We make cleaning equipment for solar farms in dry regions and sell it through dealers, who install and service it.
They ask for a robot that brushes a row of panels dry and returns by itself to a dock at the row's end.

1. Volume: 600 robots a year, each with its dock as a kit. Factory cost of both together: 2,500 dollars at most.
2. Panels measure 2,382 mm up the slope and 1,134 mm along the row, with frames 30 to 35 mm deep; a row is one panel high. Sweep the full 2,382 mm without water. Wheels may run only on the outer 120 mm at each edge.
3. Panels tilt 10 to 30°, rows climb up to 10°, and a row's upper and lower edges can run up to 8° apart. Gaps between panels reach 40 mm.
4. The robot may stand out at most 160 mm beyond either edge.
5. Four hours on one charge at 110 W average, from a 25.6 V battery, covering at least 3 km of row in that time.
6. Without power it must hold its place in mid-row. In its dock it must withstand wind of 35 m/s.
7. It lives outdoors in dust, sun and rain: IP65.
8. Two people lift it onto the row: 50 kg at most.
9. One dealer's technician changes the brush within 30 minutes with hand tools. Bristle wear must be adjustable.
10. Stop and start buttons on the robot. Stop must work even if the controller has failed. Control is by 915 MHz radio.
11. Customers must be able to add a 50 W charging panel later.
12. No dock piece longer than 3 m; everything bolts together on site. At the row's other end the site provides its own run-out rails.

# The design

**What the row asks of the robot**

I plan on 40 kg and calculate with 45 kg, or 441 N. At 30° tilt the running wheels carry 441 × cos 30° = 382 N, and the panels' upper edge takes 441 × sin 30° = 221 N. A 10° climb needs 77 N. Rolling adds about 30 N (5% of both loads). The brush adds 35 N: 80 W at 300 rpm is 2.5 N m, at a radius of 73 mm. Together that is 142 N.

**Design decisions**

1. *One beam from edge to edge, with a flat drive housing at each end.* The wheels run on the panels' edges, the brush lies between them, and chains and shafts lie flat in the housings. The upper end is 101 mm thick and the lower one 65 mm. A motor pointing outward would add up to 140 mm, so both motors point inward.

2. *One travel motor for every wheel.* Two motors would save the long cross shaft. But a speed difference of 1% skews the robot by 200 mm on a 20 m row, and a second braked motor costs more than a tube. So one motor at the upper end drives a 20 × 3 mm aluminium tube through the beam, and a chain in each housing drives two wheels.
   - Needed: 142 N × 0.06 m / 0.85 = 10 N m. The motor gives 15 N m, and 30 N m at peak.
   - In a 40 mm gap a 120 mm wheel sinks 60 − √(60² − 20²) = 3.4 mm. Climbing out takes (142 N × 60 mm + 301 N × 20 mm) / 0.85 = 17 N m for a moment, with half the wheels in the gap.
   - At 43 rpm the robot runs 16.2 m/min.
   - Peak pull on the travel chain is 30 N m / 22.9 mm = 1,310 N. A 06B chain breaks at 8,900 N.

3. *Driven guide wheels on the upper edge.* They carry 221 N at full tilt, so driving them adds more than half again to the grip of the running wheels. Mitre gears of equal size turn them from the upper wheel shafts at the same speed.

4. *A free swivel at the lower end.* On a rigid frame, 8° of twist over a 350 mm wheelbase lifts a wheel by 49 mm. The lower housing therefore turns 10° each way on a hollow 40 mm pivot in two plastic bushes. The cross shaft runs through the pivot, so the chain's driving sprocket sits on the swivel axis and the chain keeps its length. The lower housing holds nothing electrical, so no cable crosses the joint.

5. *A third bearing where the chain runs far out.* In the upper housing the wheel chain runs 67 mm beyond the bearing. Half the peak torque pulls with 655 N, which would bend a 15 mm shaft with 44 N m: 133 MPa before the keyway's notch. A 10 mm plate on three pillars holds the ends of these shafts. In the lower housing the overhang is 35 mm and the stress 69 MPa at the same pull, so no plate is drawn. But both runs of the chain pull on a wheel's shaft: 655 + 328 = 983 N give about 104 MPa before the notch at its collar. Its fatigue has to be worked out before release; if it falls short, the shaft must be thicker.

6. *The brush drive beyond the lower edge.* Chain, plate and guard take about 30 mm. Inside the edge they would leave a strip of that width unswept. The brush is 2,401 mm long: the panel's 2,382 mm and the 19 mm of play by which the robot can ride up the slope. One of 2,380 mm would leave 3 mm unswept at the upper edge, and up to 18 mm at the lower one when the robot has ridden up. A stop on the lower hook's leg, below the bristles, sets this play; the leg alone would allow 39 mm. The upper bearing is 7 mm wide, as one of 12 mm would lack 3 mm of room. The brush has seven tufted sleeves on a 40 × 2 mm aluminium tube. Without its end journals it weighs about 4.5 kg. It sags 2.7 mm and has its first critical speed near 650 rpm (1.13 √(g/sag)), against 300 rpm in use. Bristles reach 13 mm below the glass plane. Slots at both ends let the brush down 12 mm as it wears.

7. *Rails as extrusions.* Each 6063 rail is about 55 × 50 mm with 2 mm walls, and open inward for cables. Its floor and top flange alone give 90,000 mm⁴, so 25 kg spread over both rails sags 3 mm. Screw ports in the section take the end screws, and welded ties bridge the opening.

8. *Holding on.* A spring-applied brake in the travel motor holds mid-row; 77 N needs only 4.6 N m at its output. Hooks reach under both panel edges. In the dock, an actuator pushes a 14 mm pin through a steel eye. Wind of 35 m/s on 1 m² gives about 900 N. Midway between bushes 77 mm apart that is 17 N m, or 64 MPa in the pin. The pin's point finds the eye from 6 mm aside.

9. *Electrics in a folded box between the rails.* A pack of 25.6 V × 20 Ah = 512 Wh runs 4.6 hours at 110 W. The drive relay, gate drivers and brake are fed through the stop button's contact, so stopping needs no software. Two sensors look for the end of the glass, and a third finds the dock's flag.

10. *A dock that travels in pieces.* 30 mm square tubes, folded posts and angles bolt together mostly with M8 and M10. The longest piece is 2,680 mm.

**Making 600 a year**

- Housings: A356, gravity die cast with 4 mm walls and 1° draft, then milled. Pressure dies cost too much at this volume, and milling from solid wastes most of the block.
- End covers: moulded ASA; one tool serves both ends.
- Hubs: glass-filled nylon moulded over steel inserts, with rubber tyres cured on. One hub serves running and guide wheels at the upper end.
- Shaft cartridges: one turned aluminium design, used seven times.
- Shafts: stainless 303, turned, keyways milled, ground.
- Plates: 6061, laser cut, with bearing seats milled.
- Hoods, box and lid: 1.5 mm 5052, laser cut, folded, powder coated.
- Gaskets: die-cut sponge rubber.
- Dock: steel tube sawn and zinc coated; galvanised sheet laser cut and folded.
- Bought: gear motors, actuator, battery, charger, sensors, chains, sprockets, mitre gears, bearings, seals, connectors.

**Cables**

Leads to the travel motor, lock and far sensors run inside the far rail, and the near sensor's inside the near rail. All plug into sealed sockets in the box's end walls.

**Assembly**

1. Screw the rails to the upper housing and the cross member to the rails.
2. Fit the cross-shaft cartridge, travel motor and chain; then wheel and guide cartridges, wheels, bearing plate, wheel chain and cover.
3. Slide in the cross shaft and pin it. Fit the tail with its pivot.
4. Push on the lower housing, close its chain and cover it.
5. Lift in the brush with its motor as one unit.
6. Fit the lower wheels, hooks, lock and sensors.
7. Drop in the control box, plug in the leads, and close lid and hoods.

For a brush change, lift the robot off its row, take off the hooks and the far lower wheel, unplug the motor and undo four screws. The unit drops straight down.

**Check against the brief**

1. Cost: not costed; robot and kit must be priced against the 2,500 dollars before release. One travel motor, gravity dies, the shared cover tool and cartridge, and the folded box serve it.
2. Sweep: met. The brush's 2,401 mm are the panel's 2,382 mm and the 19 mm of play, so it reaches both outer edges even if the robot rides up. Wheels: met, within the outer 120 mm. They end 97 and 83 mm in from the edges, and the lower treads touch at most 95 mm in if the robot rides up.
3. Tilt: the guides carry the 221 N at 30°; whether they stay on the edge at 10° is to be tested. Twist: met, 10° each way for the 8° asked. Climb and gaps: met on torque, with 10 N m of the rated 15 and 17 N m of the 30 at peak. Grip on dew-wet frames is to be tested.
4. Overhang: met, 120 mm above and 116 mm below, of 160 mm allowed; 139 mm above if the robot rides up through its 19 mm of play.
5. Run time: 4.6 hours by calculation; the brush's 80 W is to be tested. Distance: met, 3.9 km in four hours against 3 km.
6. Brake: to be tested. Parked wind: missed. The hooks catch only after about 65 mm of lift. If the 900 N come from below, they beat the 382 N on the wheels, and the pin holds only one rail. The dock needs bars close above both hooks; their lead-in has to be worked out, and their hold tested.
7. IP65: to be tested. Shafts have dust-lip seals; covers and lid have gaskets. Sun: not shown. The heat in the closed box, with battery and charger inside, has to be worked out, and the brush's PP and nylon need UV-stabilised grades.
8. Mass: estimated at 40 to 45 kg; to be weighed.
9. Brush change: missed for one technician, as two people must first lift the robot off its row; the 30 minutes are to be tested. The sleeves must be split lengthwise, so that one technician can change them with the robot switched off and locked in its dock; their fastening and the reach have to be worked out. Wear adjustment: met, 12 mm, but set by hand.
10. Stop circuit and radio range: to be tested.
11. Charging panel of 50 W: met. The rails have clamp slots, and the box a 60 W charger and a socket.
12. Dock pieces: met, 2,680 mm at most, under the 3 m.

Two more weak spots: the box's floor passes only 4 mm above the turning cross shaft, so its sag under the 3.9 kg battery has to be calculated, and the floor stiffened if it can touch; and the cut edges of large sheets and castings need deburring by hand.

The model that follows still lacks the bars over the hooks and the split sleeves. Both hold up its release, the bars first.

design.py (build123d, millimetres) builds the pieces and their assembly, and ends with product, the parts list, where each made piece names the folder of its shop programs. Its other words: bodies: what moves as one, the first standing still; joins: how the copies of a body hold; joints: a tree, each at 0 in the pose drawn; stops: copies that meet at the end of a range; couples: gears, screws, belts and cables; cables: drawn only; order: each copy with the way it comes from, and how far; show: about six seconds of the product at work; beside: lies by the product; yearly: how many are made in a year; spec: the ratings, loads, sizes and flows of such a product; drives: what moves each axis. Part 1 of 4:

FILE: design.py
"""Dry cleaning robot for rows of photovoltaic modules, with the kit of its parking dock.

The robot's own axes: x along the beam from the upper end to the lower, y along the row, z up from the wheel axles.
Housings and what they hold have z pointing outward from the housing's back, and y up.
"""
import math
from collections import namedtuple

from build123d import *


# ---- Outline of both ends
TOP, TOP_Y = 164, 195
CREASE_Z, CREASE_Y = 142, 215
BOTTOM, CORNER_R, CREASE_R = -64, 50, 6
SLANT = 8  # the sides spread downward
UPPER_X, LOWER_X = -1200, 1252  # backs of the housings; a module 2382 long lies between guide wheels and hook stop, with 19 of play
UPPER_DEPTH, LOWER_DEPTH = 72, 36
WALL, FLOOR, DRAFT = 4, 5, 1  # of the castings
PAD, SHELF_Z = 10, -52  # pads on the floor and shelves on the bottom wall
SEAT_Z, STOCK = BOTTOM, 1.5  # the seats underneath are cast proud and milled level with the rim, so wall and sealing land stay whole
COVER_DEPTH, COVER_WALL, COVER_DRAFT, COVER_SEAT = 27, 2.5, 2, 20
GASKET, GASKET_GAP, PIP_D = 3, 2, 7  # sponge rubber, free and squeezed; pips on the covers hold the gap
GASKET_GRIP = 0.95  # a gasket's holes are stretched over pips and spacers
COVER_SCREWS = [(s * x, y) for s in (1, -1) for x, y in ((57, 157), (169, 157), (216.5, 80), (219, -41.5), (90, -57))]

# ---- Axes
WHEEL_Y, WHEEL_D, WHEEL_L = 175, 120, 110
CROSS_Z = 96  # cross shaft and swivel
GUIDE_AT = 41  # guide wheel axes, from the housing's back
LEAN, SWIVEL = 7, 10  # the beam leans back against the lower housing; the swivel's travel each way

# ---- Cartridges, shafts and wheels
SHAFT_D, COLLAR_D, END_THREAD = 15, 18, 6  # ground to js5 on both sides of a collar
FLANGE_D, FLANGE_T, SPIGOT_D, SPIGOT_L, BARREL_D, BARREL_L, FLANGE_PCD = 64, 6, 44, 5, 40, 48, 54  # a mitre gear passes through the spigot's seat
BEARINGS = {"6002": (15, 20.4, 32, 9), "6804": (20, 23.8, 32, 7), "6902": (15, 19.2, 28, 7)}  # bore, inner ring, outside, width; all sealed (2RS)
SEATS = {number: sizes[2] - 0.014 for number, sizes in BEARINGS.items()}  # M7
BEARING_ZS = (-4, -37)  # in a cartridge
CLIP_T, GROOVE_D, GROOVE_W, CLIP_END = 1, 14.3, 1.1, 3.5  # DIN 471, 15 x 1, and the shaft's end beyond what it holds
KEY_W, KEY_L, SHORT_KEY_L, KEY_FLOOR, KEY_TOP = 5, 16, 12, 4.5, 9.8  # DIN 6885 A, 5 x 5
SHIM_T, HUB_L, SHORT_HUB_L, SPROCKET_HUB_D = 1, 20, 14, 25  # gears and sprockets
HUB_SEAT = SPIGOT_L + SHIM_T  # a running wheel's mitre gear stands on a shim
TRAVEL_SEAT, UPPER_SEAT, LOWER_SEAT, BRUSH_SEAT = 23, 55, 37, 7.5  # where the sprockets stand
UPPER_GAP, LOWER_GAP = 6, 24  # from housing to wheel
UPPER_WEB, LOWER_WEB, WEB_T = 74, 94, 3.5  # the hubs' webs
INSERT_FLATS, INSERT_DEPTH, INSERT_NOSE_D, INSERT_MOUTH_D, CHIP_GROOVE = 24, 26, 20, 24.6, (20.4, 4)  # the steel insert of a hub
DRAIN_D, DRAIN_R, RIBS = 8, 41.5, 6  # through the upper hubs' webs
DRUM_R, RIBBED_L, SMOOTH_R, TREADS = 52, 42, 57.5, 30
MITRE_M, MITRE_N, MITRE_FACE, MITRE_DISTANCE = 2, 20, 8, GUIDE_AT - HUB_SEAT
GUIDE_SEAT = -SEAT_Z - MITRE_DISTANCE

# ---- Chains 06B-1 and gear motors
PITCH, ROLLER_D, TEETH, TOOTH_T = 9.525, 6.35, 15, 5.3
PITCH_R = PITCH / 2 / math.sin(math.pi / TEETH)
TRAVEL_REACH, TRAVEL_SLOPE, TRAVEL_IDLER_ASIDE = 122, 12, 18  # with its idler, a chain of 42 pitches
BRUSH_REACH, BRUSH_SLOPE = (42 - TEETH) / 2 * PITCH, 40
TRAVEL_MOTOR = tuple(Vector(0, CROSS_Z) + Vector(-TRAVEL_REACH, 0).rotate(Axis.Z, -TRAVEL_SLOPE))[:2]
TRAVEL_IDLER = tuple(Vector(0, CROSS_Z) + Vector(-TRAVEL_REACH / 2, -TRAVEL_IDLER_ASIDE).rotate(Axis.Z, -TRAVEL_SLOPE))[:2]
BRUSH_MOTOR = tuple(Vector(BRUSH_REACH, 0).rotate(Axis.Z, BRUSH_SLOPE))[:2]
MOTOR_SIDE, MOTOR_CAN, MOTOR_PILOT, MOTOR_PCD, MOTOR_PAD, TRAVEL_L, BRUSH_L = 57, 75, 36, 47, 8, 140, 115
TRAVEL_RPM, BRUSH_RPM = 43, 300
MOTOR_PLATE_T, MOTOR_SLIDE, MOTOR_SLOT_AT, MOTOR_SLOT_RUN = 6, 5, 39.5, 7  # the brush motor slides out by 5, which takes up 10 of its chain
IDLER, IDLER_W, IDLER_FLATS, ECCENTRIC, IDLER_SHOULDER, IDLER_TOP = (52, 50), 11, 24, 3, 8.15, 4.5
TRAVEL_IDLER_TURN = -60  # of its eccentric post, as set on a new chain
IDLER_SLOT_W, IDLER_SLOT_RUN, IDLER_SLOT_BACK = 9, 21, 2  # the upper idler slides in the bearing plate, and takes up two pitches
CHAIN_Z = {"Travel chain": TRAVEL_SEAT + TOOTH_T / 2, "Upper wheel chain": UPPER_SEAT + HUB_L - TOOTH_T / 2, "Lower wheel chain": LOWER_SEAT + TOOTH_T / 2,
           "Brush chain": BRUSH_SEAT + SHORT_HUB_L - TOOTH_T / 2}
SPACERS = {"Sprocket spacer": UPPER_SEAT - TRAVEL_SEAT - HUB_L, "Bearing spacer": 5}
BRIDGE_Z, BRIDGE_T = UPPER_SEAT + HUB_L + SPACERS["Bearing spacer"] + 0.5, 10  # the bearing plate holds the shafts' ends beyond the upper wheel chain
PILLARS, PILLAR_D, PILLAR_BORE, PILLAR_POCKET = [(-120, 0), (120, 0), (0, 48)], 14, 7, 2.5

# ---- Beam
RAIL_END, RAIL_WALL, RAIL_BOTTOM, LIP_Y, LIP_LOW, LIP_HIGH = 1085, 2, 112, 162, 124, 151
SHEET, NUT_HEAD = 1.5, 1  # hoods and box lie on the heads of rivet nuts
RAIL_INSET = SHEET + NUT_HEAD
RAIL_TOP, UNDER_RAIL = TOP - RAIL_INSET, RAIL_BOTTOM - NUT_HEAD
PORTS = [(168, 118), (202, 118), (191, 147)]  # screw ports M6
NUT_Y = 184
NUT_PLATE, NUT_PLATE_YS = (36, 22, 8), (-6.5, 6.5)  # welded into the rails, behind lock and cross member
TIES = {"Rail tie": (31, (-996, -700, 177, 472)), "Middle rail tie": (44, (-99,)), "Long rail tie": (149, (-345,))}  # length, places
PANEL_CLAMPS, CLAMP_SLOT, CLAMP_Y = (-776, -433, -285, 205), (14, 5), 186  # for the clamps of a charging panel
CABLE_TIES = (-1040, -835, -550, 40)
MEMBER_X, MEMBER_SIDE, MEMBER_L = -388, 30, 400
UPPER_HOOD_L, UPPER_SKIRT, UPPER_HOOD_SCREWS, UPPER_HOOD_Z = 149.5, 121, (-1184, -1124), 128
LOWER_HOOD_L, LOWER_SKIRT, LOWER_HOOD_SCREWS, LOWER_HOOD_Z = 151.5, 117, (11, 27), 125
ANGLE_LEG, ANGLE_T, ANGLE_L, ANGLE_SCREWS = 35, 5, 30, [(22, -8), (22, 8)]

# ---- Tail and swivel
TAIL_T, PLATE_X, PLATE_T, BLOCK_T = 8, 1222, 10, 12  # the brush's drive lies wholly beyond the module's lower edge
NECK_L, NECK_W, NECK_H = PLATE_X - RAIL_END - 2 * TAIL_T, 68, 40
NECK_PORTS = [(x, y) for x in (-28, 28) for y in (-13, 13)]
PIVOT_D, PIVOT_FLANGE_D, PIVOT_FLANGE_T, PIVOT_L = 40, 74, 8, 31
BUSH_D, BUSH_FLANGE, PIVOT_BOSS = 44, 2, 24
PIVOT_BORE, PIVOT_SEAL_D, SEAL_W, PILOT_L, NECK_DRAIN_D = 22, 26, 7, 4, 6
RING_CORD, RING_GROOVE_D, RING_GROOVE_W, RING_AT = 2, 36.7, 2.7, 2  # an O-ring 36 x 2 in the outer bush, squeezed by 15%
PIVOT_FOOT = PLATE_X - LOWER_X
STOP_R, STOP_D, STOP_DEPTH, STOP_BODY_D, STOP_STUD = 58, 10, 8, 20, 22
GUARD_R, GUARD_H, GUARD_WALL, GUARD_L = 34, 18.5, 2, BRUSH_REACH + MOTOR_SLIDE
GUARD_EARS = [(0, 41), (GUARD_L, 41), (GUARD_L / 2, -41)]

# ---- Brush
BRUSH_D, BRUSH_X, ROWS, ROW_PITCH = 146, -1181, 4, 68.6  # the brush is as long as a module and its play
TUFTS_A_ROW, TUFT_EDGE = 41, 4.5  # on one sleeve; the tips of the last tufts close the gap to the next
SLEEVES, SLEEVE_PITCH, SLEEVE_D, TUFT_D, TUFT_DEPTH = 7, 5 * ROW_PITCH, 54, 4, 4.5  # sleeves
SLEEVE_GAP = 2  # each is pinned in its middle, and free to grow in the sun
SLEEVE_L = SLEEVE_PITCH - SLEEVE_GAP
CORE_D, CORE_WALL, CORE_L, JOURNAL_PLUG, JOURNAL_SCREW_AT = 40, 2, SLEEVES * SLEEVE_PITCH, 50, 10
JOURNAL_COLLAR, JOURNAL_HOLLOW = 1.5, (25, 28)
END_FLOAT, PLUG_L, PIN_AT = 3, 30, 15  # the upper journal floats by 3 each way
# The bristles reach 13 under the glass. As they wear, slots at both ends let the brush down by 12 more
BRUSH_DROP, SLOT_W, BLOCK_SCREWS, PLATE_SCREWS = 12, 6.6, [(-80, 24), (80, 24)], [(48, 94), (48, 124)]
TUBE_D, TUBE_WALL, TUBE_X, TUBE_END = 20, 3, UPPER_X + 60, 1198  # cross shaft

# ---- Hooks
HOOK_T, HOOK_SCREW_Y, UPPER_HOOK_AT, LOWER_HOOK_AT = 5, 30, 59, 22
HOOK_LEG_AT, HOOK_AXLE_Z, HOOK_COLLAR = 20, -184, 14
HOOK_ROLLER_D, HOOK_ROLLER_L, ROLLER_PLAY, AXLE_D, CAP_L = 45, 28, 0.5, 16, 18
HOOK_W, HOOK_H, HOOK_BOTTOM, HOOK_BACK, HOOK_REACH = 40, 20, -180, 8, 130
HOOK_STOP_Z, HOOK_STOP_L = -108, 30  # its top is 5 below the bristles, and 12 above the underside of a frame 30 deep

# ---- Lock and sensors
LOCK_X, LOCK_SPAN, LOCK_T, LOCK_Z, LOCK_W, LOCK_SCREWS = -326, 80, 3, 72, 36, (-24, 24)
ROD_D, STROKE, NOSE_X, REAR_X, REAR_W, REAR_H, REAR_L = 14, 85, -281, -109, 20, 60, 30
SENSOR_X, SENSOR_W, SENSOR_Y, SENSOR_SCREW_Z, SENSOR_SCREW_X = -690, 42, 164, 77, 14
SENSOR_T, SENSOR_FEET, SENSOR_LEAD_Y = 3, (-21, 21), 181
ROD_POINT_D, ROD_POINT_L = 5, 10  # the pin finds the dock's eye from 6 aside
DOCK_SENSOR_X, DOCK_SENSOR_Z, DOCK_SENSOR_L, SENSOR_NUT_H = 720, 102, 30, 4  # looks down out of the far rail for the dock's flag

# ---- Control box
LID_X, LID_L, LID_W, LID_TOP = 775, 460, 346, 194
DECK_X, DECK_Y = 465, 192
BOX_L, BOX_W, BOX_FLOOR, SPACER_D = 400, 314, 110, 8  # the lid is screwed down on spacers in its gasket
LID_SCREWS, BOX_SCREWS, BUTTON_SCREWS = (570, 780, 990), (662, 892), (1036, 1074)
BUTTON_X, BUTTON_PLATE_W, BUTTON_BEND_Y, BUTTON_SLOPE, BUTTON_FACE, BUTTON_PITCH = 1055, 60, -202, 35, 36, 29
BUTTON_DEPTH, BUTTON_THREAD, BUTTON_ROOM_D = 24, 12, 18  # the buttons reach through holes into the rail
GROMMET = (4.5, 11, RAIL_WALL + NUT_HEAD + SENSOR_T)  # bore, hole, wall; the hole passes a sensor's plug
LAMP, ANTENNA = (1040, -146), (1072, -146)
BATTERY, BATTERY_AT, STRAP_ASIDE, STRAP_FOOT, STRAP_W = (150, 220, 70), (700, -20), 60, 90, 30
STRAP_YS = [BATTERY_AT[1] + s * STRAP_ASIDE for s in (-1, 1)]
BOARD, BOARD_AT, BOARD_T, STANDOFF_H = (130, 200), (877, -40), 1.6, 8
BOARD_HOLES = [(x, y) for x in (-60, 60) for y in (-95, 0, 95)]
SOCKETS = {"Battery": (-54, 22), "Charger": (-54, 46), "Travel motor": (-22, 84), "Brush motor": (26, 84), "Lock": (-54, -16), "Far sensor": (-56, -40), "Dock sensor": (-56, -58),
           "Near sensor": (56, -74), "Lamp": (56, -55), "Stop button": (56, -37), "Start button": (56, -19), "Antenna": (30, -88)}
ENCODER_ASIDE = {"Travel motor": -22, "Brush motor": 22}  # from a motor's socket to its encoder's
CHARGER, CHARGER_AT = (90, 60, 26), (860, 110)
# Sealed sockets in the box's end walls, fitted from inside with their wires on
Connector = namedtuple("Connector", "thread pitch flats nut_h barrel behind plug_d reach cord")
CONNECTORS = {"Motor": Connector(20, 1, 24, 3, 14, 16, 24, 55, 1.5), "Signal": Connector(8, 1, 11, 2.5, 10, 10, 10, 42, 1), "Antenna": Connector(6.35, 0.706, 8, 2, 10, 8, 9, 26, 1)}
INLET_Z, WALL_FITTING_D, WALL_FITTING_CORD = 137, 12, 1.5
FACE_GROOVE = (0.76, 1.35)  # depth and width of the groove under a flange, in cords of its O-ring
INLETS = {"Travel motor": (-1, 60, "Motor"), "Lock": (-1, 100, "Signal"), "Far sensor": (-1, 120, "Signal"), "Dock sensor": (-1, 140, "Signal"), "Main switch": (-1, -45, None),
          "Brush motor": (1, 128, "Motor"), "Charger": (1, 85, None), "Antenna": (1, -25, "Antenna"), "Start button": (1, -55, "Signal"), "Stop button": (1, -78, "Signal"),
          "Lamp": (1, -101, "Signal"), "Near sensor": (1, -124, "Signal")}  # end of the box, y, connector
SWITCH_D, SWITCH_L, SWITCH_BUSH = 32, 30, 10

# ---- Dock
DOCK_TUBE, DOCK_WALL, DOCK_HOLE, DOCK_T = 30, 2, 11, 3
POST_L, POST_W, POST_WEB, POST_DEPTH, POST_T = 1700, 115, 62, 40, 2
LONG_RAIL_L, SHORT_RAIL_L, CORNER_LEG_L, CORNER_ARM_L, CORNER_AT = 2680, 2380, 560, 670, 530
WIPER_L, WIPER_BRUSH_L, WIPER_SCREWS = 1810, 1870, [905 + 367 * k for k in (-1.5, -0.5, 0.5, 1.5)]
DOCK_ANGLE, DOCK_ANGLE_LS = 35, (1275, 1055, 810)
BRACE_L, BRACE_BOLTS, SADDLE_BOLT, CLEVIS_GAP, SADDLE_L, FORK_L, FORK_T = 730, (75, 655), 16, 30.4, 37, 58, 2
CLEAT, CLEAT_T, CLEAT_BOLTS, CLAMP_EARS = (75, 105, 50), 4, (-30, 30), 46
WASHER_D, WASHER_T = 24, 2  # one under head and nut of each bolt spans the 13 holes of posts and cleats
NUT_H, HOOK_NUT_AT = 6.8, 136  # M8
LOOSE_GRIPS = {"Dock bolt": 42, "Long dock bolt": 2 * DOCK_TUBE}
LOOSE_BOLTS = {"Dock bolt": [(648, 106, 140), (650, 46, 178), (762, 78, 0), (902, -2, 42), (933, 86, 132), (852, 22, 185)],
               "Long dock bolt": [(762, -14, 152), (795, 42, 138), (1078, 36, 0), (970, 14, 174), (1034, -20, 0)]}  # the long ones pass two tubes

# ---- Drawing aids
UP, DOWN = (0, 0, 1), (0, 0, -1)
ON_FLOOR, HANGING = (Align.CENTER, Align.CENTER, Align.MIN), (Align.CENTER, Align.CENTER, Align.MAX)
THREAD_PITCH = {3: 0.5, 4: 0.7, 5: 0.8, 6: 1, 8: 1.25, 10: 1.5}
SUNK_HEAD = 11.2  # ISO 10642, M5
Bore = namedtuple("Bore", "at along d depth kind")  # kind: drill, ream, tap, blind tap, flat (bottomed) or sunk (for ISO 10642)


def sin(degrees):
    return math.sin(math.radians(degrees))


def cos(degrees):
    return math.cos(math.radians(degrees))


def side_y(z):
    """Half the width of an end at the height z."""
    return CREASE_Y + (CREASE_Z - z) * sin(SLANT) / cos(SLANT)


def bolt_circle(centre, pcd):
    return [(centre[0] + pcd / 2 * cos(a), centre[1] + pcd / 2 * sin(a)) for a in range(45, 360, 90)]


def shifted(points, by, closed=False):
    """A polyline moved to its left."""
    points = [Vector(p) for p in points]
    normals = [(b - a).normalized().rotate(Axis.Z, 90) for a, b in zip(points, points[1:] + points[:closed])]
    pairs = zip(normals[-1:] + normals, normals) if closed else zip(normals[:1] + normals, normals + normals[-1:])
    return [tuple(p + (a + b) * (by / (1 + a.dot(b))))[:2] for p, (a, b) in zip(points, pairs)]


def rounded(*corners):
    """A sketch through corners (x, y) or (x, y, radius)."""
    with BuildSketch() as face:
        Polygon(*[c[:2] for c in corners], align=None)
        for x, y, radius in (c for c in corners if len(c) == 3):
            fillet(face.vertices().sort_by_distance((x, y, 0))[0], radius)
    return face.sketch


def strip(points, t):
    """The section of sheet t thick that lies left of a polyline, bent to an inside radius of t."""
    other, near, far = shifted(points, t), [], []
    for k in range(1, len(points) - 1):
        a, b, c = (Vector(p) for p in points[k - 1:k + 2])
        left = (b - a).cross(c - b).Z > 0
        near.append((*points[k], 2 * t if left else t))
        far.append((*other[k], t if left else 2 * t))
    return rounded(points[0], *near, points[-1], other[-1], *far[::-1], other[0])


def lathe(*corners):
    """Revolves a half section (radius, z) in the open part."""
    revolve(Plane.XZ * rounded(*corners), Axis.Z)


def bores(d, depth, points, along=DOWN, kind="drill"):
    return [Bore(tuple(p), tuple(along), d, depth, kind) for p in points]


def drill(holes):
    """Cuts bores in the open part. Under a blind thread the tap drill goes three pitches deeper."""
    for d, depth, kind in sorted({h[2:] for h in holes}):
        with Locations(*[Plane(h.at, z_dir=h.along).location for h in holes if h[2:] == (d, depth, kind)]):
            Cylinder(d / 2, depth, align=ON_FLOOR, mode=Mode.SUBTRACT)
            if kind == "blind tap":
                Cylinder((d - THREAD_PITCH[d]) / 2, depth + 3 * THREAD_PITCH[d], align=ON_FLOOR, mode=Mode.SUBTRACT)
            if kind == "sunk":
                Cone(SUNK_HEAD / 2, d / 2, (SUNK_HEAD - d) / 2, align=ON_FLOOR, mode=Mode.SUBTRACT)


def slots(plane, places, width, depth):
    """Cuts slots (x, y, length) along the plane's x, from the plane down."""
    with BuildSketch(plane) as shape:
        for x, y, length in places:
            with Locations((x, y)):
                SlotOverall(length, width)
    extrude(shape.sketch, amount=depth, dir=-plane.z_dir, mode=Mode.SUBTRACT)


def at_z(points, z):
    return [(x, y, z) for x, y in points]


def end_outline(inset=0, crease_r=CREASE_R):
    corners = [(-side_y(BOTTOM), BOTTOM), (side_y(BOTTOM), BOTTOM), (CREASE_Y, CREASE_Z), (TOP_Y, TOP), (-TOP_Y, TOP), (-CREASE_Y, CREASE_Z)]
    return rounded(*[(*p, CORNER_R - inset if k < 2 else crease_r) for k, p in enumerate(shifted(corners, inset, True))])


def hood_line(skirt):
    return [(side_y(skirt), skirt), (CREASE_Y, CREASE_Z), (TOP_Y, TOP), (-TOP_Y, TOP), (-CREASE_Y, CREASE_Z), (-side_y(skirt), skirt)]


def on_skirt(x, z, side, inset=0):
    """A plane on the slanted side at the height z, looking outward."""
    return Plane((x, side * side_y(z), z), (1, 0, 0), (0, side * cos(SLANT), sin(SLANT))).offset(-inset)


# ---- Housings and covers
WHEEL_AXES, CROSS_AXIS = [(WHEEL_Y, 0), (-WHEEL_Y, 0)], (0, CROSS_Z)
IDLER_SCREW, TRAVEL_IDLER_SCREW = (IDLER[0] - ECCENTRIC, IDLER[1]), (TRAVEL_IDLER[0] - ECCENTRIC * cos(TRAVEL_IDLER_TURN), TRAVEL_IDLER[1] - ECCENTRIC * sin(TRAVEL_IDLER_TURN))
IDLER_PAD, TRAVEL_IDLER_PAD = (round(CHAIN_Z[chain] - IDLER_W / 2 - IDLER_SHOULDER, 2) for chain in ("Lower wheel chain", "Travel chain"))
RAIL_SCREWS = [(s * y, z) for s in (1, -1) for y, z in PORTS]
STOP_ARC = (180 - SWIVEL + 0.5, 2 * SWIVEL - 1)  # the slot is 1 wider than the stop post's tip
# Where the hood brackets sit on the lower housing's back, in the robot's axes from that back
BRACKET_PLANES = [Plane(on_skirt(0, LOWER_HOOD_Z - 3, s, SHEET).origin, (0, -s * cos(SLANT), -sin(SLANT)), (0, sin(SLANT), -s * cos(SLANT))) for s in (1, -1)]
BRACKET_SCREWS = [tuple(p.from_local_coords((x, 0, z)))[1:] for p in BRACKET_PLANES for x, z in ANGLE_SCREWS]
# Pads (centre, diameter, height) and shelves (middle, width)
UPPER_PADS = [*[(p, FLANGE_D + 2, PAD) for p in (*WHEEL_AXES, CROSS_AXIS)], (TRAVEL_MOTOR, 62, MOTOR_PAD), *[(p, 16, 21) for p in BLOCK_SCREWS],
              (TRAVEL_IDLER_SCREW, 32, TRAVEL_IDLER_PAD), *[(p, PILLAR_D + 6, PAD + PILLAR_POCKET) for p in PILLARS]]
LOWER_PADS = [*[(p, FLANGE_D + 2, PAD) for p in WHEEL_AXES], (CROSS_AXIS, 58, PIVOT_BOSS), (IDLER_SCREW, 30, IDLER_PAD), ((-STOP_R, CROSS_Z), 42, 12),
              *[(p, 14, 15) for p in BRACKET_SCREWS]]
UPPER_SHELVES, LOWER_SHELVES = [(WHEEL_Y, 60), (-WHEEL_Y, 60), (0, 78)], [(0, 78)]
UPPER_FLATS, LOWER_FLATS = [(0, 92), (WHEEL_Y - 2, 62), (2 - WHEEL_Y, 62)], [(0, 92)]  # seats (middle, width)


def toward_rim():
    """For each cover screw, the place 6 nearer to the rim, looking outward."""
    return [Pos(x, y) * Rot(0, 0, 90 if y > CREASE_Z else -90 if abs(x) < WHEEL_Y else math.degrees(math.atan2(min(y, 0) * 0.9, x / 4))) * Pos(6, 0) for x, y in COVER_SCREWS]


def housing_room(depth, pads, shelves, stock=0):
    with BuildPart() as room:
        extrude(Plane((0, 0, depth + stock), (-1, 0, 0), DOWN) * end_outline(WALL, 4), amount=depth + stock - FLOOR, taper=DRAFT)
        fillet(room.edges().group_by(Axis.Z)[0], 2)
        with BuildSketch(), Locations(*toward_rim()):
            SlotCenterToCenter(12, 11 + 2 * depth * sin(DRAFT))
        extrude(amount=depth + stock, taper=DRAFT, mode=Mode.SUBTRACT)
        for centre, d, height in pads:
            root = d / 2 + (height - FLOOR) * sin(3)
            with BuildPart(mode=Mode.PRIVATE) as pad:
                lathe((0, 0), (root + 3, 0), (root + 3, FLOOR), (root, FLOOR, 2), (d / 2, height), (0, height))
            with Locations(centre):
                add(pad.part, mode=Mode.SUBTRACT)
        for middle, width in shelves:
            with BuildSketch(), Locations((middle, SHELF_Z - 10)):
                RectangleRounded(width + 3, 20, 4)
            extrude(amount=depth + stock, taper=DRAFT, mode=Mode.SUBTRACT)
    return room.part


def housing_casting(depth, pads, shelves, flats, stock=0):
    """Gravity die casting, with milling stock on back, rim and seats."""
    rim, run = Plane((0, 0, depth + stock), (-1, 0, 0), DOWN), depth + 2 * stock
    with BuildPart() as casting:
        extrude(rim * end_outline(), amount=run, taper=DRAFT)
        for middle, width in flats:
            with BuildSketch(rim), Locations((-middle, SEAT_Z - STOCK - run * sin(DRAFT))):
                Rectangle(width, SHELF_Z - SEAT_Z, align=(Align.CENTER, Align.MIN))
            extrude(amount=run, taper=DRAFT)
        add(housing_room(depth, pads, shelves, stock), mode=Mode.SUBTRACT)
    return casting.part


def housing_holes(depth, axes, hook_at):
    return (bores(4, 12, at_z(COVER_SCREWS, depth), kind="blind tap")
            + bores(5, PAD, at_z([p for axis in axes for p in bolt_circle(axis, FLANGE_PCD)], 0), UP, "tap")
            + bores(6, SHELF_Z - SEAT_Z, [(s * HOOK_SCREW_Y, SEAT_Z, hook_at) for s in (1, -1)], (0, 1, 0), "tap"))


UPPER_HOLES = (housing_holes(UPPER_DEPTH, (*WHEEL_AXES, CROSS_AXIS), UPPER_HOOK_AT)
               + bores(6.6, FLOOR, at_z(RAIL_SCREWS, 0), UP) + bores(6, 15, at_z(BLOCK_SCREWS, 0), UP, "blind tap")
               + bores(5.5, MOTOR_PAD, at_z(bolt_circle(TRAVEL_MOTOR, MOTOR_PCD), 0), UP) + bores(6, TRAVEL_IDLER_PAD, at_z([TRAVEL_IDLER_SCREW], 0), UP, "tap")
               + bores(6, PAD + PILLAR_POCKET, at_z(PILLARS, 0), UP, "tap") + bores(PILLAR_D + 0.2, PILLAR_POCKET, at_z(PILLARS, PAD + PILLAR_POCKET), DOWN, "flat")
               + bores(5, SHELF_Z - SEAT_Z, [(x, SEAT_Z, z) for y, _ in WHEEL_AXES for x, z in bolt_circle((y, GUIDE_AT), FLANGE_PCD)], (0, 1, 0), "tap"))
UPPER_SEATS = (bores(SPIGOT_D, PAD, at_z((*WHEEL_AXES, CROSS_AXIS), 0), UP) + bores(MOTOR_PILOT + 0.1, MOTOR_PAD, at_z([TRAVEL_MOTOR], 0), UP)
               + bores(SPIGOT_D, SHELF_Z - SEAT_Z, [(y, SEAT_Z, GUIDE_AT) for y, _ in WHEEL_AXES], (0, 1, 0)))
LOWER_HOLES = (housing_holes(LOWER_DEPTH, WHEEL_AXES, LOWER_HOOK_AT) + bores(4, 9.5, at_z(BRACKET_SCREWS, 0), UP, "blind tap")
               + bores(6, 14, at_z([IDLER_SCREW], IDLER_PAD), DOWN, "blind tap"))
LOWER_SEATS = bores(SPIGOT_D, PAD, at_z(WHEEL_AXES, 0), UP) + bores(BUSH_D, PIVOT_BOSS, at_z([CROSS_AXIS], 0), UP)
LEAD_IN = 0.5


def mill_housing(depth, flats, seats, holes):
    for middle, width in flats:
        with Locations((middle, SEAT_Z - 5, depth / 2)):
            Box(width, 10, depth, mode=Mode.SUBTRACT)
    drill(seats + holes)
    lead_ins(seats)


def lead_ins(seats):
    for seat in seats:
        with Locations(Plane(seat.at, z_dir=seat.along).location):
            Cone(seat.d / 2 + LEAD_IN, seat.d / 2, LEAD_IN, align=ON_FLOOR, mode=Mode.SUBTRACT)


def make_upper_housing():
    with BuildPart() as housing:
        add(housing_casting(UPPER_DEPTH, UPPER_PADS, UPPER_SHELVES, UPPER_FLATS))
        mill_housing(UPPER_DEPTH, UPPER_FLATS, UPPER_SEATS, UPPER_HOLES)
    return housing.part


def make_lower_housing():
    with BuildPart() as housing:
        add(housing_casting(LOWER_DEPTH, LOWER_PADS, LOWER_SHELVES, LOWER_FLATS))
        mill_housing(LOWER_DEPTH, LOWER_FLATS, LOWER_SEATS, LOWER_HOLES)
        with BuildSketch():  # the swivel's stop slot
            with BuildLine(mode=Mode.PRIVATE):
                arc = CenterArc(CROSS_AXIS, STOP_R, *STOP_ARC)
            SlotArc(arc, STOP_D + 1)
        extrude(amount=STOP_DEPTH, mode=Mode.SUBTRACT)
    return housing.part


def cover_room():
    with BuildPart() as room:
        extrude(end_outline(COVER_WALL, CREASE_R - COVER_WALL), amount=COVER_DEPTH - COVER_WALL, taper=COVER_DRAFT)
        fillet(room.edges().group_by(Axis.Z)[-1], 1.5)
        with Locations(*COVER_SCREWS):
            Cone(5.6, 6.1, COVER_DEPTH, align=ON_FLOOR, mode=Mode.SUBTRACT)
    return room.part


def make_end_cover():
    with BuildPart() as cover:
        extrude(end_outline(), amount=COVER_DEPTH, taper=COVER_DRAFT)
        fillet(cover.edges().group_by(Axis.Z)[-1], 4)
        add(cover_room(), mode=Mode.SUBTRACT)
        with BuildSketch(Plane.XY.offset(COVER_SEAT)), Locations(*toward_rim()):  # a notch for each screw's head
            SlotCenterToCenter(12, 8.4)
        extrude(amount=COVER_DEPTH - COVER_SEAT, taper=-1, mode=Mode.SUBTRACT)
        with Locations(*at_z(COVER_SCREWS, -GASKET_GAP)):
            Cone(PIP_D / 2 - 0.1, PIP_D / 2, GASKET_GAP, align=ON_FLOOR)
            Cone(2.25, 2.45, GASKET_GAP + COVER_SEAT, align=ON_FLOOR, mode=Mode.SUBTRACT)
    return cover.part


def make_cover_gasket():
    with BuildPart() as gasket:
        with BuildSketch():
            add(end_outline(0.3))
            add(end_outline(6, 3), mode=Mode.SUBTRACT)
            with Locations(*COVER_SCREWS):
                Circle(PIP_D / 2 + GASKET)
                Circle(PIP_D / 2 * GASKET_GRIP, mode=Mode.SUBTRACT)
        extrude(amount=GASKET)
    return gasket.part


def hood(length, skirt, screws, z):
    with BuildPart() as sheet:
        extrude(Plane.YZ * strip(hood_line(skirt), SHEET), amount=length)
        corners = [e for e in sheet.edges() if e.center().Z < skirt + 1 and e.length < 2 * SHEET]
        fillet(corners, 3)
        planes = [on_skirt(x, z, side) for x in screws for side in (1, -1)]
        drill([Bore(tuple(p.origin), tuple(-p.z_dir), 5.5, SHEET, "drill") for p in planes])
    return sheet.part


def make_upper_hood():
    return hood(UPPER_HOOD_L, UPPER_SKIRT, [x - UPPER_X - 0.5 for x in UPPER_HOOD_SCREWS], UPPER_HOOD_Z)


def make_lower_hood():
    return hood(LOWER_HOOD_L, LOWER_SKIRT, [LOWER_HOOD_L + 0.5 - x for x in LOWER_HOOD_SCREWS], LOWER_HOOD_Z)


HOOD_BRACKET_HOLES = (bores(4.5, ANGLE_T, [(x, 0, z) for x, z in ANGLE_SCREWS], (0, 1, 0))
                      + bores(5, ANGLE_T, [(0, y, 3 / cos(SLANT)) for y in LOWER_HOOD_SCREWS], (1, 0, 0), "tap"))


def hood_bracket_holes(hand):
    return [h._replace(at=(*h.at[:2], hand * h.at[2])) for h in HOOD_BRACKET_HOLES]


def hood_bracket(hand):
    with BuildPart() as bracket:
        extrude(rounded((0, 0), (ANGLE_LEG, 0), (ANGLE_LEG, ANGLE_T), (ANGLE_T, ANGLE_T), (ANGLE_T, ANGLE_LEG), (0, ANGLE_LEG)), amount=ANGLE_L / 2, both=True)
        drill(hood_bracket_holes(hand))
    return bracket.part


def make_near_hood_bracket():
    return hood_bracket(1)


def make_far_hood_bracket():
    return hood_bracket(-1)


# ---- Cartridges, shafts and wheels
CARTRIDGE_HOLES = bores(5.5, FLANGE_T, at_z(bolt_circle((0, 0), FLANGE_PCD), 0))


def make_cartridge():
    seat, width = SEATS["6002"] / 2, BEARINGS["6002"][3]
    spigot, flange, barrel = SPIGOT_D / 2 - 0.02, FLANGE_D / 2, BARREL_D / 2
    with BuildPart() as cartridge:
        lathe((seat + 0.5, SPIGOT_L), (spigot - 0.5, SPIGOT_L), (spigot, SPIGOT_L - 0.5), (spigot, 0), (flange, 0), (flange, -FLANGE_T), (barrel, -FLANGE_T),
              (barrel, 0.5 - BARREL_L), (barrel - 0.5, -BARREL_L), (seat + 0.5, -BARREL_L), (seat, 1 - BARREL_L), (seat, BEARING_ZS[1] + width),
              (seat - 2, BEARING_ZS[1] + width), (seat - 2, BEARING_ZS[0]), (seat, BEARING_ZS[0]), (seat, SPIGOT_L - 0.5))
        drill(CARTRIDGE_HOLES)
    return cartridge.part


# A shaft runs from z0 to z1. Bearing, gear and sprocket stop on its collar. It has a circlip standing on each of clips, a key at each of keys,
# and a tapped end or a cross pin at z0.
Shaft = namedtuple("Shaft", "z0 z1 collar clips keys pinned")
BEARING_CLIP, BRIDGE_END = BEARING_ZS[1] - CLIP_T, BRIDGE_Z + BEARINGS["6902"][3] + 1


def wheel_shaft(outer, collar, seats, steadied=False, pinned=False):
    """steadied: its inner end runs in the bearing plate, and needs no circlip."""
    keys, last = [z + HUB_L / 2 for z in seats] + ([] if pinned else [12 - outer]), seats[-1] + HUB_L
    return Shaft(-outer, BRIDGE_END if steadied else last + CLIP_END, collar, [BEARING_CLIP] + [last] * (not steadied), keys, pinned)


SHAFTS = {"Upper wheel shaft": wheel_shaft(UPPER_GAP + UPPER_WEB, (HUB_SEAT + HUB_L, UPPER_SEAT), [HUB_SEAT, UPPER_SEAT], steadied=True),
          "Guide wheel shaft": wheel_shaft(UPPER_GAP + UPPER_WEB, (SPIGOT_L, GUIDE_SEAT), [GUIDE_SEAT]),
          "Lower wheel shaft": wheel_shaft(LOWER_GAP + LOWER_WEB, (SPIGOT_L, LOWER_SEAT), [LOWER_SEAT]),
          "Upper stub": wheel_shaft(TUBE_X - UPPER_X + PLUG_L, (SPIGOT_L, TRAVEL_SEAT), [TRAVEL_SEAT, UPPER_SEAT], steadied=True, pinned=True),
          # Pivot and seal slide over this one, so it has no collar
          "Lower stub": Shaft(TUBE_END - PLUG_L - LOWER_X, LOWER_SEAT + HUB_L + CLIP_END, None, [PIVOT_L, LOWER_SEAT - CLIP_T, LOWER_SEAT + HUB_L], [LOWER_SEAT + HUB_L / 2], True)}


def shaft_holes(shaft):
    if shaft.pinned:
        return bores(4, SHAFT_D, [(SHAFT_D / 2, 0, shaft.z0 + PIN_AT)], (-1, 0, 0))
    return bores(END_THREAD, 15, [(0, 0, shaft.z0)], UP, "blind tap")


def keyways(heights, length=KEY_L):
    slots(Plane((SHAFT_D / 2, 0, 0), UP, (1, 0, 0)), [(z, 0, length) for z in heights], KEY_W, SHAFT_D / 2 - KEY_FLOOR)


def clip_grooves(heights):
    with BuildSketch(Plane.XZ) as grooves, Locations(*[(GROOVE_D / 2 + 1, z + CLIP_T / 2) for z in heights]):
        Rectangle(2, GROOVE_W)
    revolve(grooves.sketch, Axis.Z, mode=Mode.SUBTRACT)


def keyed_shaft(shaft):
    with BuildPart() as bar:
        with Locations((0, 0, shaft.z0)):
            Cylinder(SHAFT_D / 2, shaft.z1 - shaft.z0, align=ON_FLOOR)
        chamfer(bar.edges().filter_by(GeomType.CIRCLE), 0.8)
        if shaft.collar:
            with Locations((0, 0, shaft.collar[0])):
                Cylinder(COLLAR_D / 2, shaft.collar[1] - shaft.collar[0], align=ON_FLOOR)
        clip_grooves(shaft.clips)
        keyways(shaft.keys)
        drill(shaft_holes(shaft))
    return bar.part


def make_upper_wheel_shaft():
    return keyed_shaft(SHAFTS["Upper wheel shaft"])


def make_guide_wheel_shaft():
    return keyed_shaft(SHAFTS["Guide wheel shaft"])


def make_lower_wheel_shaft():
    return keyed_shaft(SHAFTS["Lower wheel shaft"])


def make_upper_stub():
    return keyed_shaft(SHAFTS["Upper stub"])


def make_lower_stub():
    return keyed_shaft(SHAFTS["Lower stub"])


def keyed_bore(z0, length):
    with BuildSketch(Plane.XY.offset(z0)) as bore:
        Circle(SHAFT_D / 2 + 0.02)
        Rectangle(KEY_TOP, KEY_W + 0.04, align=(Align.MIN, Align.CENTER))
    extrude(bore.sketch, amount=length, mode=Mode.SUBTRACT)


HUB_DRAFT, HUB_BORE, INSERT_L = 1.6, SHAFT_D + 0.04, INSERT_DEPTH + WEB_T
INSERT_HEXAGON = (4, INSERT_DEPTH + 1)  # from, to


def insert_outside():
    """Hexagon bar, turned round at both ends; the tool leaves R0.4 at the shoulders."""
    mouth, nose, (low, high) = INSERT_MOUTH_D / 2, INSERT_NOSE_D / 2, INSERT_HEXAGON
    with BuildPart() as body:
        with BuildSketch():
            RegularPolygon(INSERT_FLATS / 2, 6, major_radius=False)
        extrude(amount=INSERT_L)
        turned = rounded((0, 0), (mouth, 0), (mouth, low, 0.4), (INSERT_FLATS, low), (INSERT_FLATS, high), (nose, high, 0.4), (nose, INSERT_L), (0, INSERT_L))
        revolve(Plane.XZ * turned, Axis.Z, mode=Mode.INTERSECT)
    return body.part


def make_hub_insert():
    """Takes the key's load and the end screw's; its hexagon drives the hub, and the hexagon's ends hold it there. The broach runs out in a groove."""
    r, groove, run_out = HUB_BORE / 2, CHIP_GROOVE[0] / 2, INSERT_DEPTH - CHIP_GROOVE[1]
    with BuildPart() as insert:
        add(insert_outside())
        revolve(Plane.XZ * rounded((0, 0), (r + 0.8, 0), (r, 0.8), (r, run_out), (groove, run_out), (groove, INSERT_DEPTH), (3.3, INSERT_DEPTH), (3.3, INSERT_L), (0, INSERT_L)),
                Axis.Z, mode=Mode.SUBTRACT)
        keyed_bore(0, run_out)
    return insert.part


def wheel_hub(web, drained=False):
    """A drum that reaches back over the cartridge, with a web, ribs and a boss round the insert."""
    boss, inside = web - INSERT_DEPTH, DRUM_R - 4.8
    with BuildPart() as hub:
        lathe((DRUM_R - HUB_DRAFT, 0), (DRUM_R, WHEEL_L), (DRUM_R - 3.4, WHEEL_L), (inside + 0.6, web + WEB_T, 1.5), (0, web + WEB_T), (0, boss),
              (15.9, boss), (16.4, web, 1), (inside - 0.4, web, 1), (inside + 0.9, 0))
        with BuildSketch(Plane((0, 0, web + 1), z_dir=DOWN)), PolarLocations((inside + 11) / 2 + 0.5, RIBS, 180 / RIBS):
            Rectangle(inside - 9.5, 2.4)
        extrude(amount=16, taper=0.8)
        with Locations((0, 0, boss)):
            add(insert_outside(), mode=Mode.SUBTRACT)
        if drained:
            with Locations((0, 0, web)), PolarLocations(DRAIN_R, RIBS):
                Cone(DRAIN_D / 2, DRAIN_D / 2 - 0.1, WEB_T, align=ON_FLOOR, mode=Mode.SUBTRACT)
    return hub.part


def make_upper_hub():
    """As a guide wheel it stands mouth up; rain and sand fall through its web."""
    return wheel_hub(UPPER_WEB, drained=True)


def make_lower_hub():
    return wheel_hub(LOWER_WEB)


def tyre(tread, ribbed):
    with BuildPart() as rubber:
        lathe((DRUM_R - HUB_DRAFT, 0), *tread, (DRUM_R, WHEEL_L))
        with BuildSketch(), PolarLocations(WHEEL_D / 2, TREADS):
            Rectangle(3.6, 4.5)
        extrude(amount=ribbed, mode=Mode.SUBTRACT)
    return rubber.part


def make_upper_tyre():
    r = WHEEL_D / 2
    return tyre([(r - 5, 0), (r, 4), (r, RIBBED_L), (r - 1.9, RIBBED_L + 2), (SMOOTH_R, WHEEL_L - 1), (SMOOTH_R - 1, WHEEL_L)], RIBBED_L + 2)


def make_lower_tyre():
    r = WHEEL_D / 2
    return tyre([(r - 6, 0), (r, 7), (r, WHEEL_L - 7), (r - 5, WHEEL_L)], WHEEL_L)


IDLER_POST_L = IDLER_SHOULDER + IDLER_W + IDLER_TOP
IDLER_POST_HOLES = bores(6.6, IDLER_POST_L, [(-ECCENTRIC, 0, 0)], UP)
STUD_FLANGE_D, STUD_SHOULDER = 22, BRIDGE_Z - CHAIN_Z["Upper wheel chain"] - IDLER_W / 2
STUD_L = STUD_SHOULDER + IDLER_W + CLIP_END


def idler_seat(shoulder, end):
    """Adds the pin that carries an idler, with its circlip's groove, to the open part."""
    r = SHAFT_D / 2
    lathe((0, shoulder), (r, shoulder), (r, end - 0.5), (r - 0.5, end), (0, end))
    clip_grooves([shoulder + IDLER_W])


def make_short_idler_post():
    """Hexagon bar, bored off centre: turning it on its screw takes up 6 of the chain's length."""
    with BuildPart() as post:
        with BuildSketch():
            RegularPolygon(IDLER_FLATS / 2, 6, major_radius=False)
        extrude(amount=IDLER_SHOULDER)
        idler_seat(IDLER_SHOULDER, IDLER_POST_L)
        drill(IDLER_POST_HOLES)
    return post.part


def make_idler_stud():
    """Clamped in the bearing plate's slot, close under which its idler runs."""
    with BuildPart() as stud:
        Cylinder(STUD_FLANGE_D / 2, STUD_SHOULDER, align=ON_FLOOR)
        idler_seat(STUD_SHOULDER, STUD_L)
        drill(bores(8, STUD_L, [(0, 0, 0)], UP, "tap"))
    return stud.part


SLEEVE_SIZES = {"Pillar": (PILLAR_BORE, PILLAR_D, BRIDGE_Z - PAD), **{piece: (SHAFT_D + 0.2, COLLAR_D + 1, length) for piece, length in SPACERS.items()}}  # bore, outside, length


def make_pillar():
    return ring(*SLEEVE_SIZES["Pillar"])


def make_sprocket_spacer():
    return ring(*SLEEVE_SIZES["Sprocket spacer"])


def make_bearing_spacer():
    return ring(*SLEEVE_SIZES["Bearing spacer"])


# ---- Beam. A rail keeps the robot's axes; side is 1 for the far one and -1 for the near one
RAIL_LINE = shifted(hood_line(RAIL_BOTTOM)[:4], RAIL_INSET)
RAIL_CORNERS = [(side_y(RAIL_BOTTOM) - RAIL_INSET / cos(SLANT), RAIL_BOTTOM), RAIL_LINE[1], RAIL_LINE[2]]
CHAMFER_MIDDLE = tuple((a + b) / 2 for a, b in zip(*RAIL_CORNERS[1:]))
CHAMFER_INWARD = tuple(Vector(CREASE_Z - TOP, TOP_Y - CREASE_Y).normalized())[:2]


def rail_section(side):
    with BuildSketch() as section:
        add(strip([(LIP_Y, LIP_LOW), (LIP_Y, RAIL_BOTTOM), *RAIL_CORNERS, (LIP_Y, RAIL_TOP), (LIP_Y, LIP_HIGH)], RAIL_WALL))
        with Locations(*PORTS):
            Circle(4.7)
        with Locations(Pos(*PORTS[2]) * Rot(0, 0, 42) * Pos(7.5, 0)):  # a web to the chamfer
            Rectangle(7, 2.4)
        for port, mouth in zip(PORTS, (30, 120, 222)):
            with Locations(port):
                Circle(2.5, mode=Mode.SUBTRACT)
            with Locations(Pos(*port) * Rot(0, 0, mouth) * Pos(3, 0)):
                Rectangle(6, 2.4, mode=Mode.SUBTRACT)
        if side < 0:
            mirror(about=Plane.YZ, mode=Mode.REPLACE)
    return section.sketch


def rail_nuts(side):
    """The planes on which the heads of a rail's rivet nuts sit."""
    above = LID_SCREWS + BOX_SCREWS + (BUTTON_SCREWS if side < 0 else ())
    below = [SENSOR_X + x for x in SENSOR_FEET]
    return ([Plane((x, side * NUT_Y, RAIL_TOP)) for x in above] + [Plane((x, side * NUT_Y, RAIL_BOTTOM), z_dir=DOWN) for x in below]
            + [on_skirt(x, UPPER_HOOD_Z, side, RAIL_INSET) for x in UPPER_HOOD_SCREWS])


def nut_plate_xs(side):
    return [MEMBER_X] + ([*[LOCK_X + x for x in LOCK_SCREWS], REAR_X + REAR_W / 2] if side > 0 else [])

def rail_holes(side):
    def in_chamfer(d, xs):
        return bores(d, RAIL_WALL, [(x, side * CHAMFER_MIDDLE[0], CHAMFER_MIDDLE[1]) for x in xs], (0, side * CHAMFER_INWARD[0], CHAMFER_INWARD[1]))
    holes = [Bore(tuple(p.origin), tuple(-p.z_dir), 7, RAIL_WALL, "drill") for p in rail_nuts(side)]
    holes += in_chamfer(5, PANEL_CLAMPS) + in_chamfer(3.2, [x + d for x in PANEL_CLAMPS for d in (-13, 13)])
    holes += bores(GROMMET[1], RAIL_WALL, [(SENSOR_X, side * SENSOR_LEAD_Y, RAIL_BOTTOM)], UP)
    holes += bores(5.5, RAIL_WALL, [(x, side * NUT_Y + y, RAIL_BOTTOM) for x in nut_plate_xs(side) for y in NUT_PLATE_YS], UP)
    if side > 0:
        holes += bores(5, RAIL_WALL, [(x, 177, RAIL_BOTTOM) for x in CABLE_TIES], UP) + bores(12.2, RAIL_WALL, [(DOCK_SENSOR_X, NUT_Y, RAIL_BOTTOM)], UP)
    return holes + [Bore((x, side * y, z), (way, 0, 0), 6, 19, "tap") for y, z in PORTS for x, way in ((UPPER_X, 1), (RAIL_END, -1))]


def rail(side):
    with BuildPart() as beam:
        extrude(Plane.YZ.offset(UPPER_X) * rail_section(side), amount=RAIL_END - UPPER_X, dir=(1, 0, 0))
        slots(Plane.XY.offset(RAIL_TOP), [(x, side * CLAMP_Y, CLAMP_SLOT[0]) for x in PANEL_CLAMPS], CLAMP_SLOT[1], RAIL_WALL)
        drill(rail_holes(side) + (BUTTON_ROOMS if side < 0 else []))
    return beam.part


def make_near_rail():
    return rail(-1)


def make_far_rail():
    return rail(1)


def tie_plate(length):
    """Lies across both lips, and is plug welded to them through four holes."""
    with BuildPart() as plate:
        with BuildSketch():
            RectangleRounded(length, 45, 2)
            with GridLocations(length - 12, 36, 2, 2):
                Circle(2, mode=Mode.SUBTRACT)
        extrude(amount=RAIL_WALL)
    return plate.part


def make_rail_tie():
    return tie_plate(TIES["Rail tie"][0])


def make_middle_rail_tie():
    return tie_plate(TIES["Middle rail tie"][0])


def make_long_rail_tie():
    return tie_plate(TIES["Long rail tie"][0])


NUT_PLATE_HOLES = bores(5, NUT_PLATE[2], [(0, y, 0) for y in NUT_PLATE_YS], UP, "tap")


def make_nut_plate():
    """Backs the rail's wall from one screw port to the other, so that what is screwed under it lies flat and clamps the wall."""
    with BuildPart() as plate:
        with BuildSketch():
            RectangleRounded(*NUT_PLATE[:2], 2)
        extrude(amount=NUT_PLATE[2])
        drill(NUT_PLATE_HOLES)
    return plate.part


def box_tube(w, h, length, wall=2, r=3):
    """Adds a tube along x from 0, lying on z = 0, to the open part."""
    with BuildSketch(Plane.YZ) as section, Locations((0, h / 2)):
        RectangleRounded(w, h, r)
        RectangleRounded(w - 2 * wall, h - 2 * wall, r - wall, mode=Mode.SUBTRACT)
    extrude(section.sketch, amount=length)


MEMBER_ENDS = [MEMBER_L / 2 + s * NUT_Y + y for s in (1, -1) for y in NUT_PLATE_YS]
MEMBER_Z = RAIL_BOTTOM - MEMBER_SIDE
MEMBER_HOLES = (bores(5.5, 2, [(x, 0, MEMBER_SIDE) for x in MEMBER_ENDS]) + bores(10, 2, [(x, 0, 0) for x in MEMBER_ENDS], UP)
                + bores(23, MEMBER_SIDE, [(MEMBER_L / 2, MEMBER_SIDE / 2, CROSS_Z - MEMBER_Z)], (0, -1, 0), "ream"))


def make_cross_member():
    with BuildPart() as member:
        box_tube(MEMBER_SIDE, MEMBER_SIDE, MEMBER_L)
        drill(MEMBER_HOLES)
    return member.part


TUBE_L = TUBE_END - TUBE_X
TUBE_HOLES = (bores(SHAFT_D + 0.05, PLUG_L + 2, [(0, 0, 0)], UP, "ream") + bores(SHAFT_D + 0.05, PLUG_L + 2, [(0, 0, TUBE_L)], DOWN, "ream")
              + bores(4, TUBE_D, [(TUBE_D / 2, 0, z) for z in (PLUG_L - PIN_AT, TUBE_L - PLUG_L + PIN_AT)], (-1, 0, 0)))


def round_tube(d, wall, length, holes):
    with BuildPart() as tube:
        with BuildSketch():
            Circle(d / 2)
            Circle(d / 2 - wall, mode=Mode.SUBTRACT)
        extrude(amount=length)
        drill(holes)
    return tube.part


def make_cross_tube():
    return round_tube(TUBE_D, TUBE_WALL, TUBE_L, TUBE_HOLES)


# ---- Tail and swivel. Plates have the robot's y and z as their x and y
NECK_SCREWS = [(x, CROSS_Z + y) for x, y in NECK_PORTS]
GUARD_SCREWS = [tuple(Vector(p).rotate(Axis.Z, BRUSH_SLOPE))[:2] for p in GUARD_EARS]
TAIL_HOLES = bores(6.6, TAIL_T, at_z(RAIL_SCREWS + NECK_SCREWS, TAIL_T))


def make_tail_plate():
    half = [(40, CROSS_Z - 20, 6), (56, 125, 16), (138, 125, 16), (156, RAIL_BOTTOM - 4, 6), (211, RAIL_BOTTOM - 4, 3), (210, 141, 4), (193, 158, 4)]  # arched over the brush motor's lead
    with BuildPart() as plate:
        with BuildSketch():
            add(rounded(*half, *[(-x, y, r) for x, y, r in half[::-1]]))
            with Locations(CROSS_AXIS):
                Circle(13, mode=Mode.SUBTRACT)
        extrude(amount=TAIL_T)
        drill(TAIL_HOLES)
    return plate.part


NECK_HOLES = (bores(6, 20, at_z(NECK_PORTS, 0), UP, "tap") + bores(6, 20, at_z(NECK_PORTS, NECK_L), DOWN, "tap")
              + bores(NECK_DRAIN_D, 4, [(0, -NECK_H / 2, NECK_L - NECK_DRAIN_D)], (0, 1, 0)))  # what runs down the cross shaft drains off before the pivot's seal


def neck_section():
    with BuildSketch() as section:
        RectangleRounded(NECK_W, NECK_H, 6)
        with BuildSketch(mode=Mode.PRIVATE) as void:
            Rectangle(NECK_W - 8, 14)
            Rectangle(43, NECK_H - 8)
            fillet(void.vertices(), 3)
        add(void.sketch, mode=Mode.SUBTRACT)
        with Locations(*NECK_PORTS):
            Circle(2.5, mode=Mode.SUBTRACT)
    return section.sketch


def make_neck():
    with BuildPart() as neck:
        extrude(neck_section(), amount=NECK_L)
        drill(NECK_HOLES)
    return neck.part


def bearing_seats(number, t, points):
    """From z = 0, each with a lip behind the outer ring."""
    bore, inner, outside, width = BEARINGS[number]
    return bores(SEATS[number], width, at_z(points, 0), UP) + bores(math.ceil(outside - (inner - bore)), t, at_z(points, 0), UP, "flat")


def on_brush_chain(along):
    return (along * cos(BRUSH_SLOPE), along * sin(BRUSH_SLOPE))


PILOT_D = 30
MOTOR_PLATE_SCREWS = [on_brush_chain(BRUSH_REACH + MOTOR_SLIDE / 2 + s * MOTOR_SLOT_AT) for s in (1, -1)]
# Laser cut and milled: thickness, outline, windows, seats, drilled holes, and upright slots (middles, run, width). All
MilledPlate = namedtuple("MilledPlate", "t outline windows seats holes slots")
PLATES = {
    "Swivel plate": MilledPlate(TAIL_T, [(-76, 75, 12), (58, 75, 4), (58, 134, 8), (30, 134, 20), (-76, 116, 12)], [], bores(PILOT_D, TAIL_T, at_z([CROSS_AXIS], TAIL_T)),
                                bores(6.6, TAIL_T, at_z(NECK_SCREWS, TAIL_T)) + bores(10.2, TAIL_T, [(-STOP_R, CROSS_Z, TAIL_T)]),
                                ([(x, y - BRUSH_DROP / 2) for x, y in PLATE_SCREWS], BRUSH_DROP, SLOT_W)),
    "Bearing block": MilledPlate(BLOCK_T, [(-90, 16, 8), (0, -34, 30), (90, 16, 8), (90, 46, 8), (68, 46, 8), (34, 28, 20), (-34, 28, 20), (-68, 46, 8), (-90, 46, 8)], [],
                                 bearing_seats("6804", BLOCK_T, [(0, 0)]), [], ([(x, y + BRUSH_DROP / 2) for x, y in BLOCK_SCREWS], BRUSH_DROP, SLOT_W)),
    "Brush plate": MilledPlate(PLATE_T, [(-36, -35, 30), (20, -37, 30), (82, -1, 20), (140, 70, 30), (140, 121, 10), (39, 134, 8), (39, 78, 10), (-6, 40, 10), (-38, 43, 10)], [],
                               bearing_seats("6804", PLATE_T, [(0, 0)]) + bores(SPROCKET_HUB_D + MOTOR_SLIDE + 4, PLATE_T, at_z([on_brush_chain(BRUSH_REACH + MOTOR_SLIDE / 2)], 0), UP, "flat"),
                               bores(6, PLATE_T, at_z(PLATE_SCREWS + MOTOR_PLATE_SCREWS, 0), UP, "tap") + bores(4, PLATE_T, at_z(GUARD_SCREWS, 0), UP, "tap"), None),
    "Motor plate": MilledPlate(MOTOR_PLATE_T, [(-30, -24, 10), (-10, -51, 8), (10, -51, 8), (30, -24, 10), (30, 24, 10), (10, 51, 8), (-10, 51, 8), (-30, 24, 10)], [],
                               bores(MOTOR_PILOT + 0.1, MOTOR_PLATE_T, [(0, 0, 0)], UP), bores(5.5, MOTOR_PLATE_T, at_z(bolt_circle((0, 0), MOTOR_PCD), MOTOR_PLATE_T), DOWN, "sunk"),
                               ([(0, s * MOTOR_SLOT_AT) for s in (1, -1)], MOTOR_SLOT_RUN, SLOT_W)),
    "Bearing plate": MilledPlate(BRIDGE_T, [(-196, -20, 18), (-150, -20, 20), (-132, -9, 20), (132, -9, 20), (150, -20, 20), (196, -20, 18), (196, 20, 18), (158, 20, 20), (21, 95, 10),
                                            (21, 117, 15), (-21, 117, 15), (-21, 95, 10), (-158, 20, 20), (-196, 20, 18)],
                                 [[(-136, 11, 4), (-9, 11, 6), (-9, 80, 6)], [(9, 11, 6), (38, 11, 6), (38, 64, 6), (9, 80, 6)], [(66, 11, 6), (136, 11, 4), (66, 49, 6)]],
                                 bearing_seats("6902", BRIDGE_T, (CROSS_AXIS, *WHEEL_AXES)), bores(6.6, BRIDGE_T, at_z(PILLARS, 0), UP),
                                 ([(IDLER[0], IDLER[1] + IDLER_SLOT_BACK - IDLER_SLOT_RUN / 2)], IDLER_SLOT_RUN, IDLER_SLOT_W))}
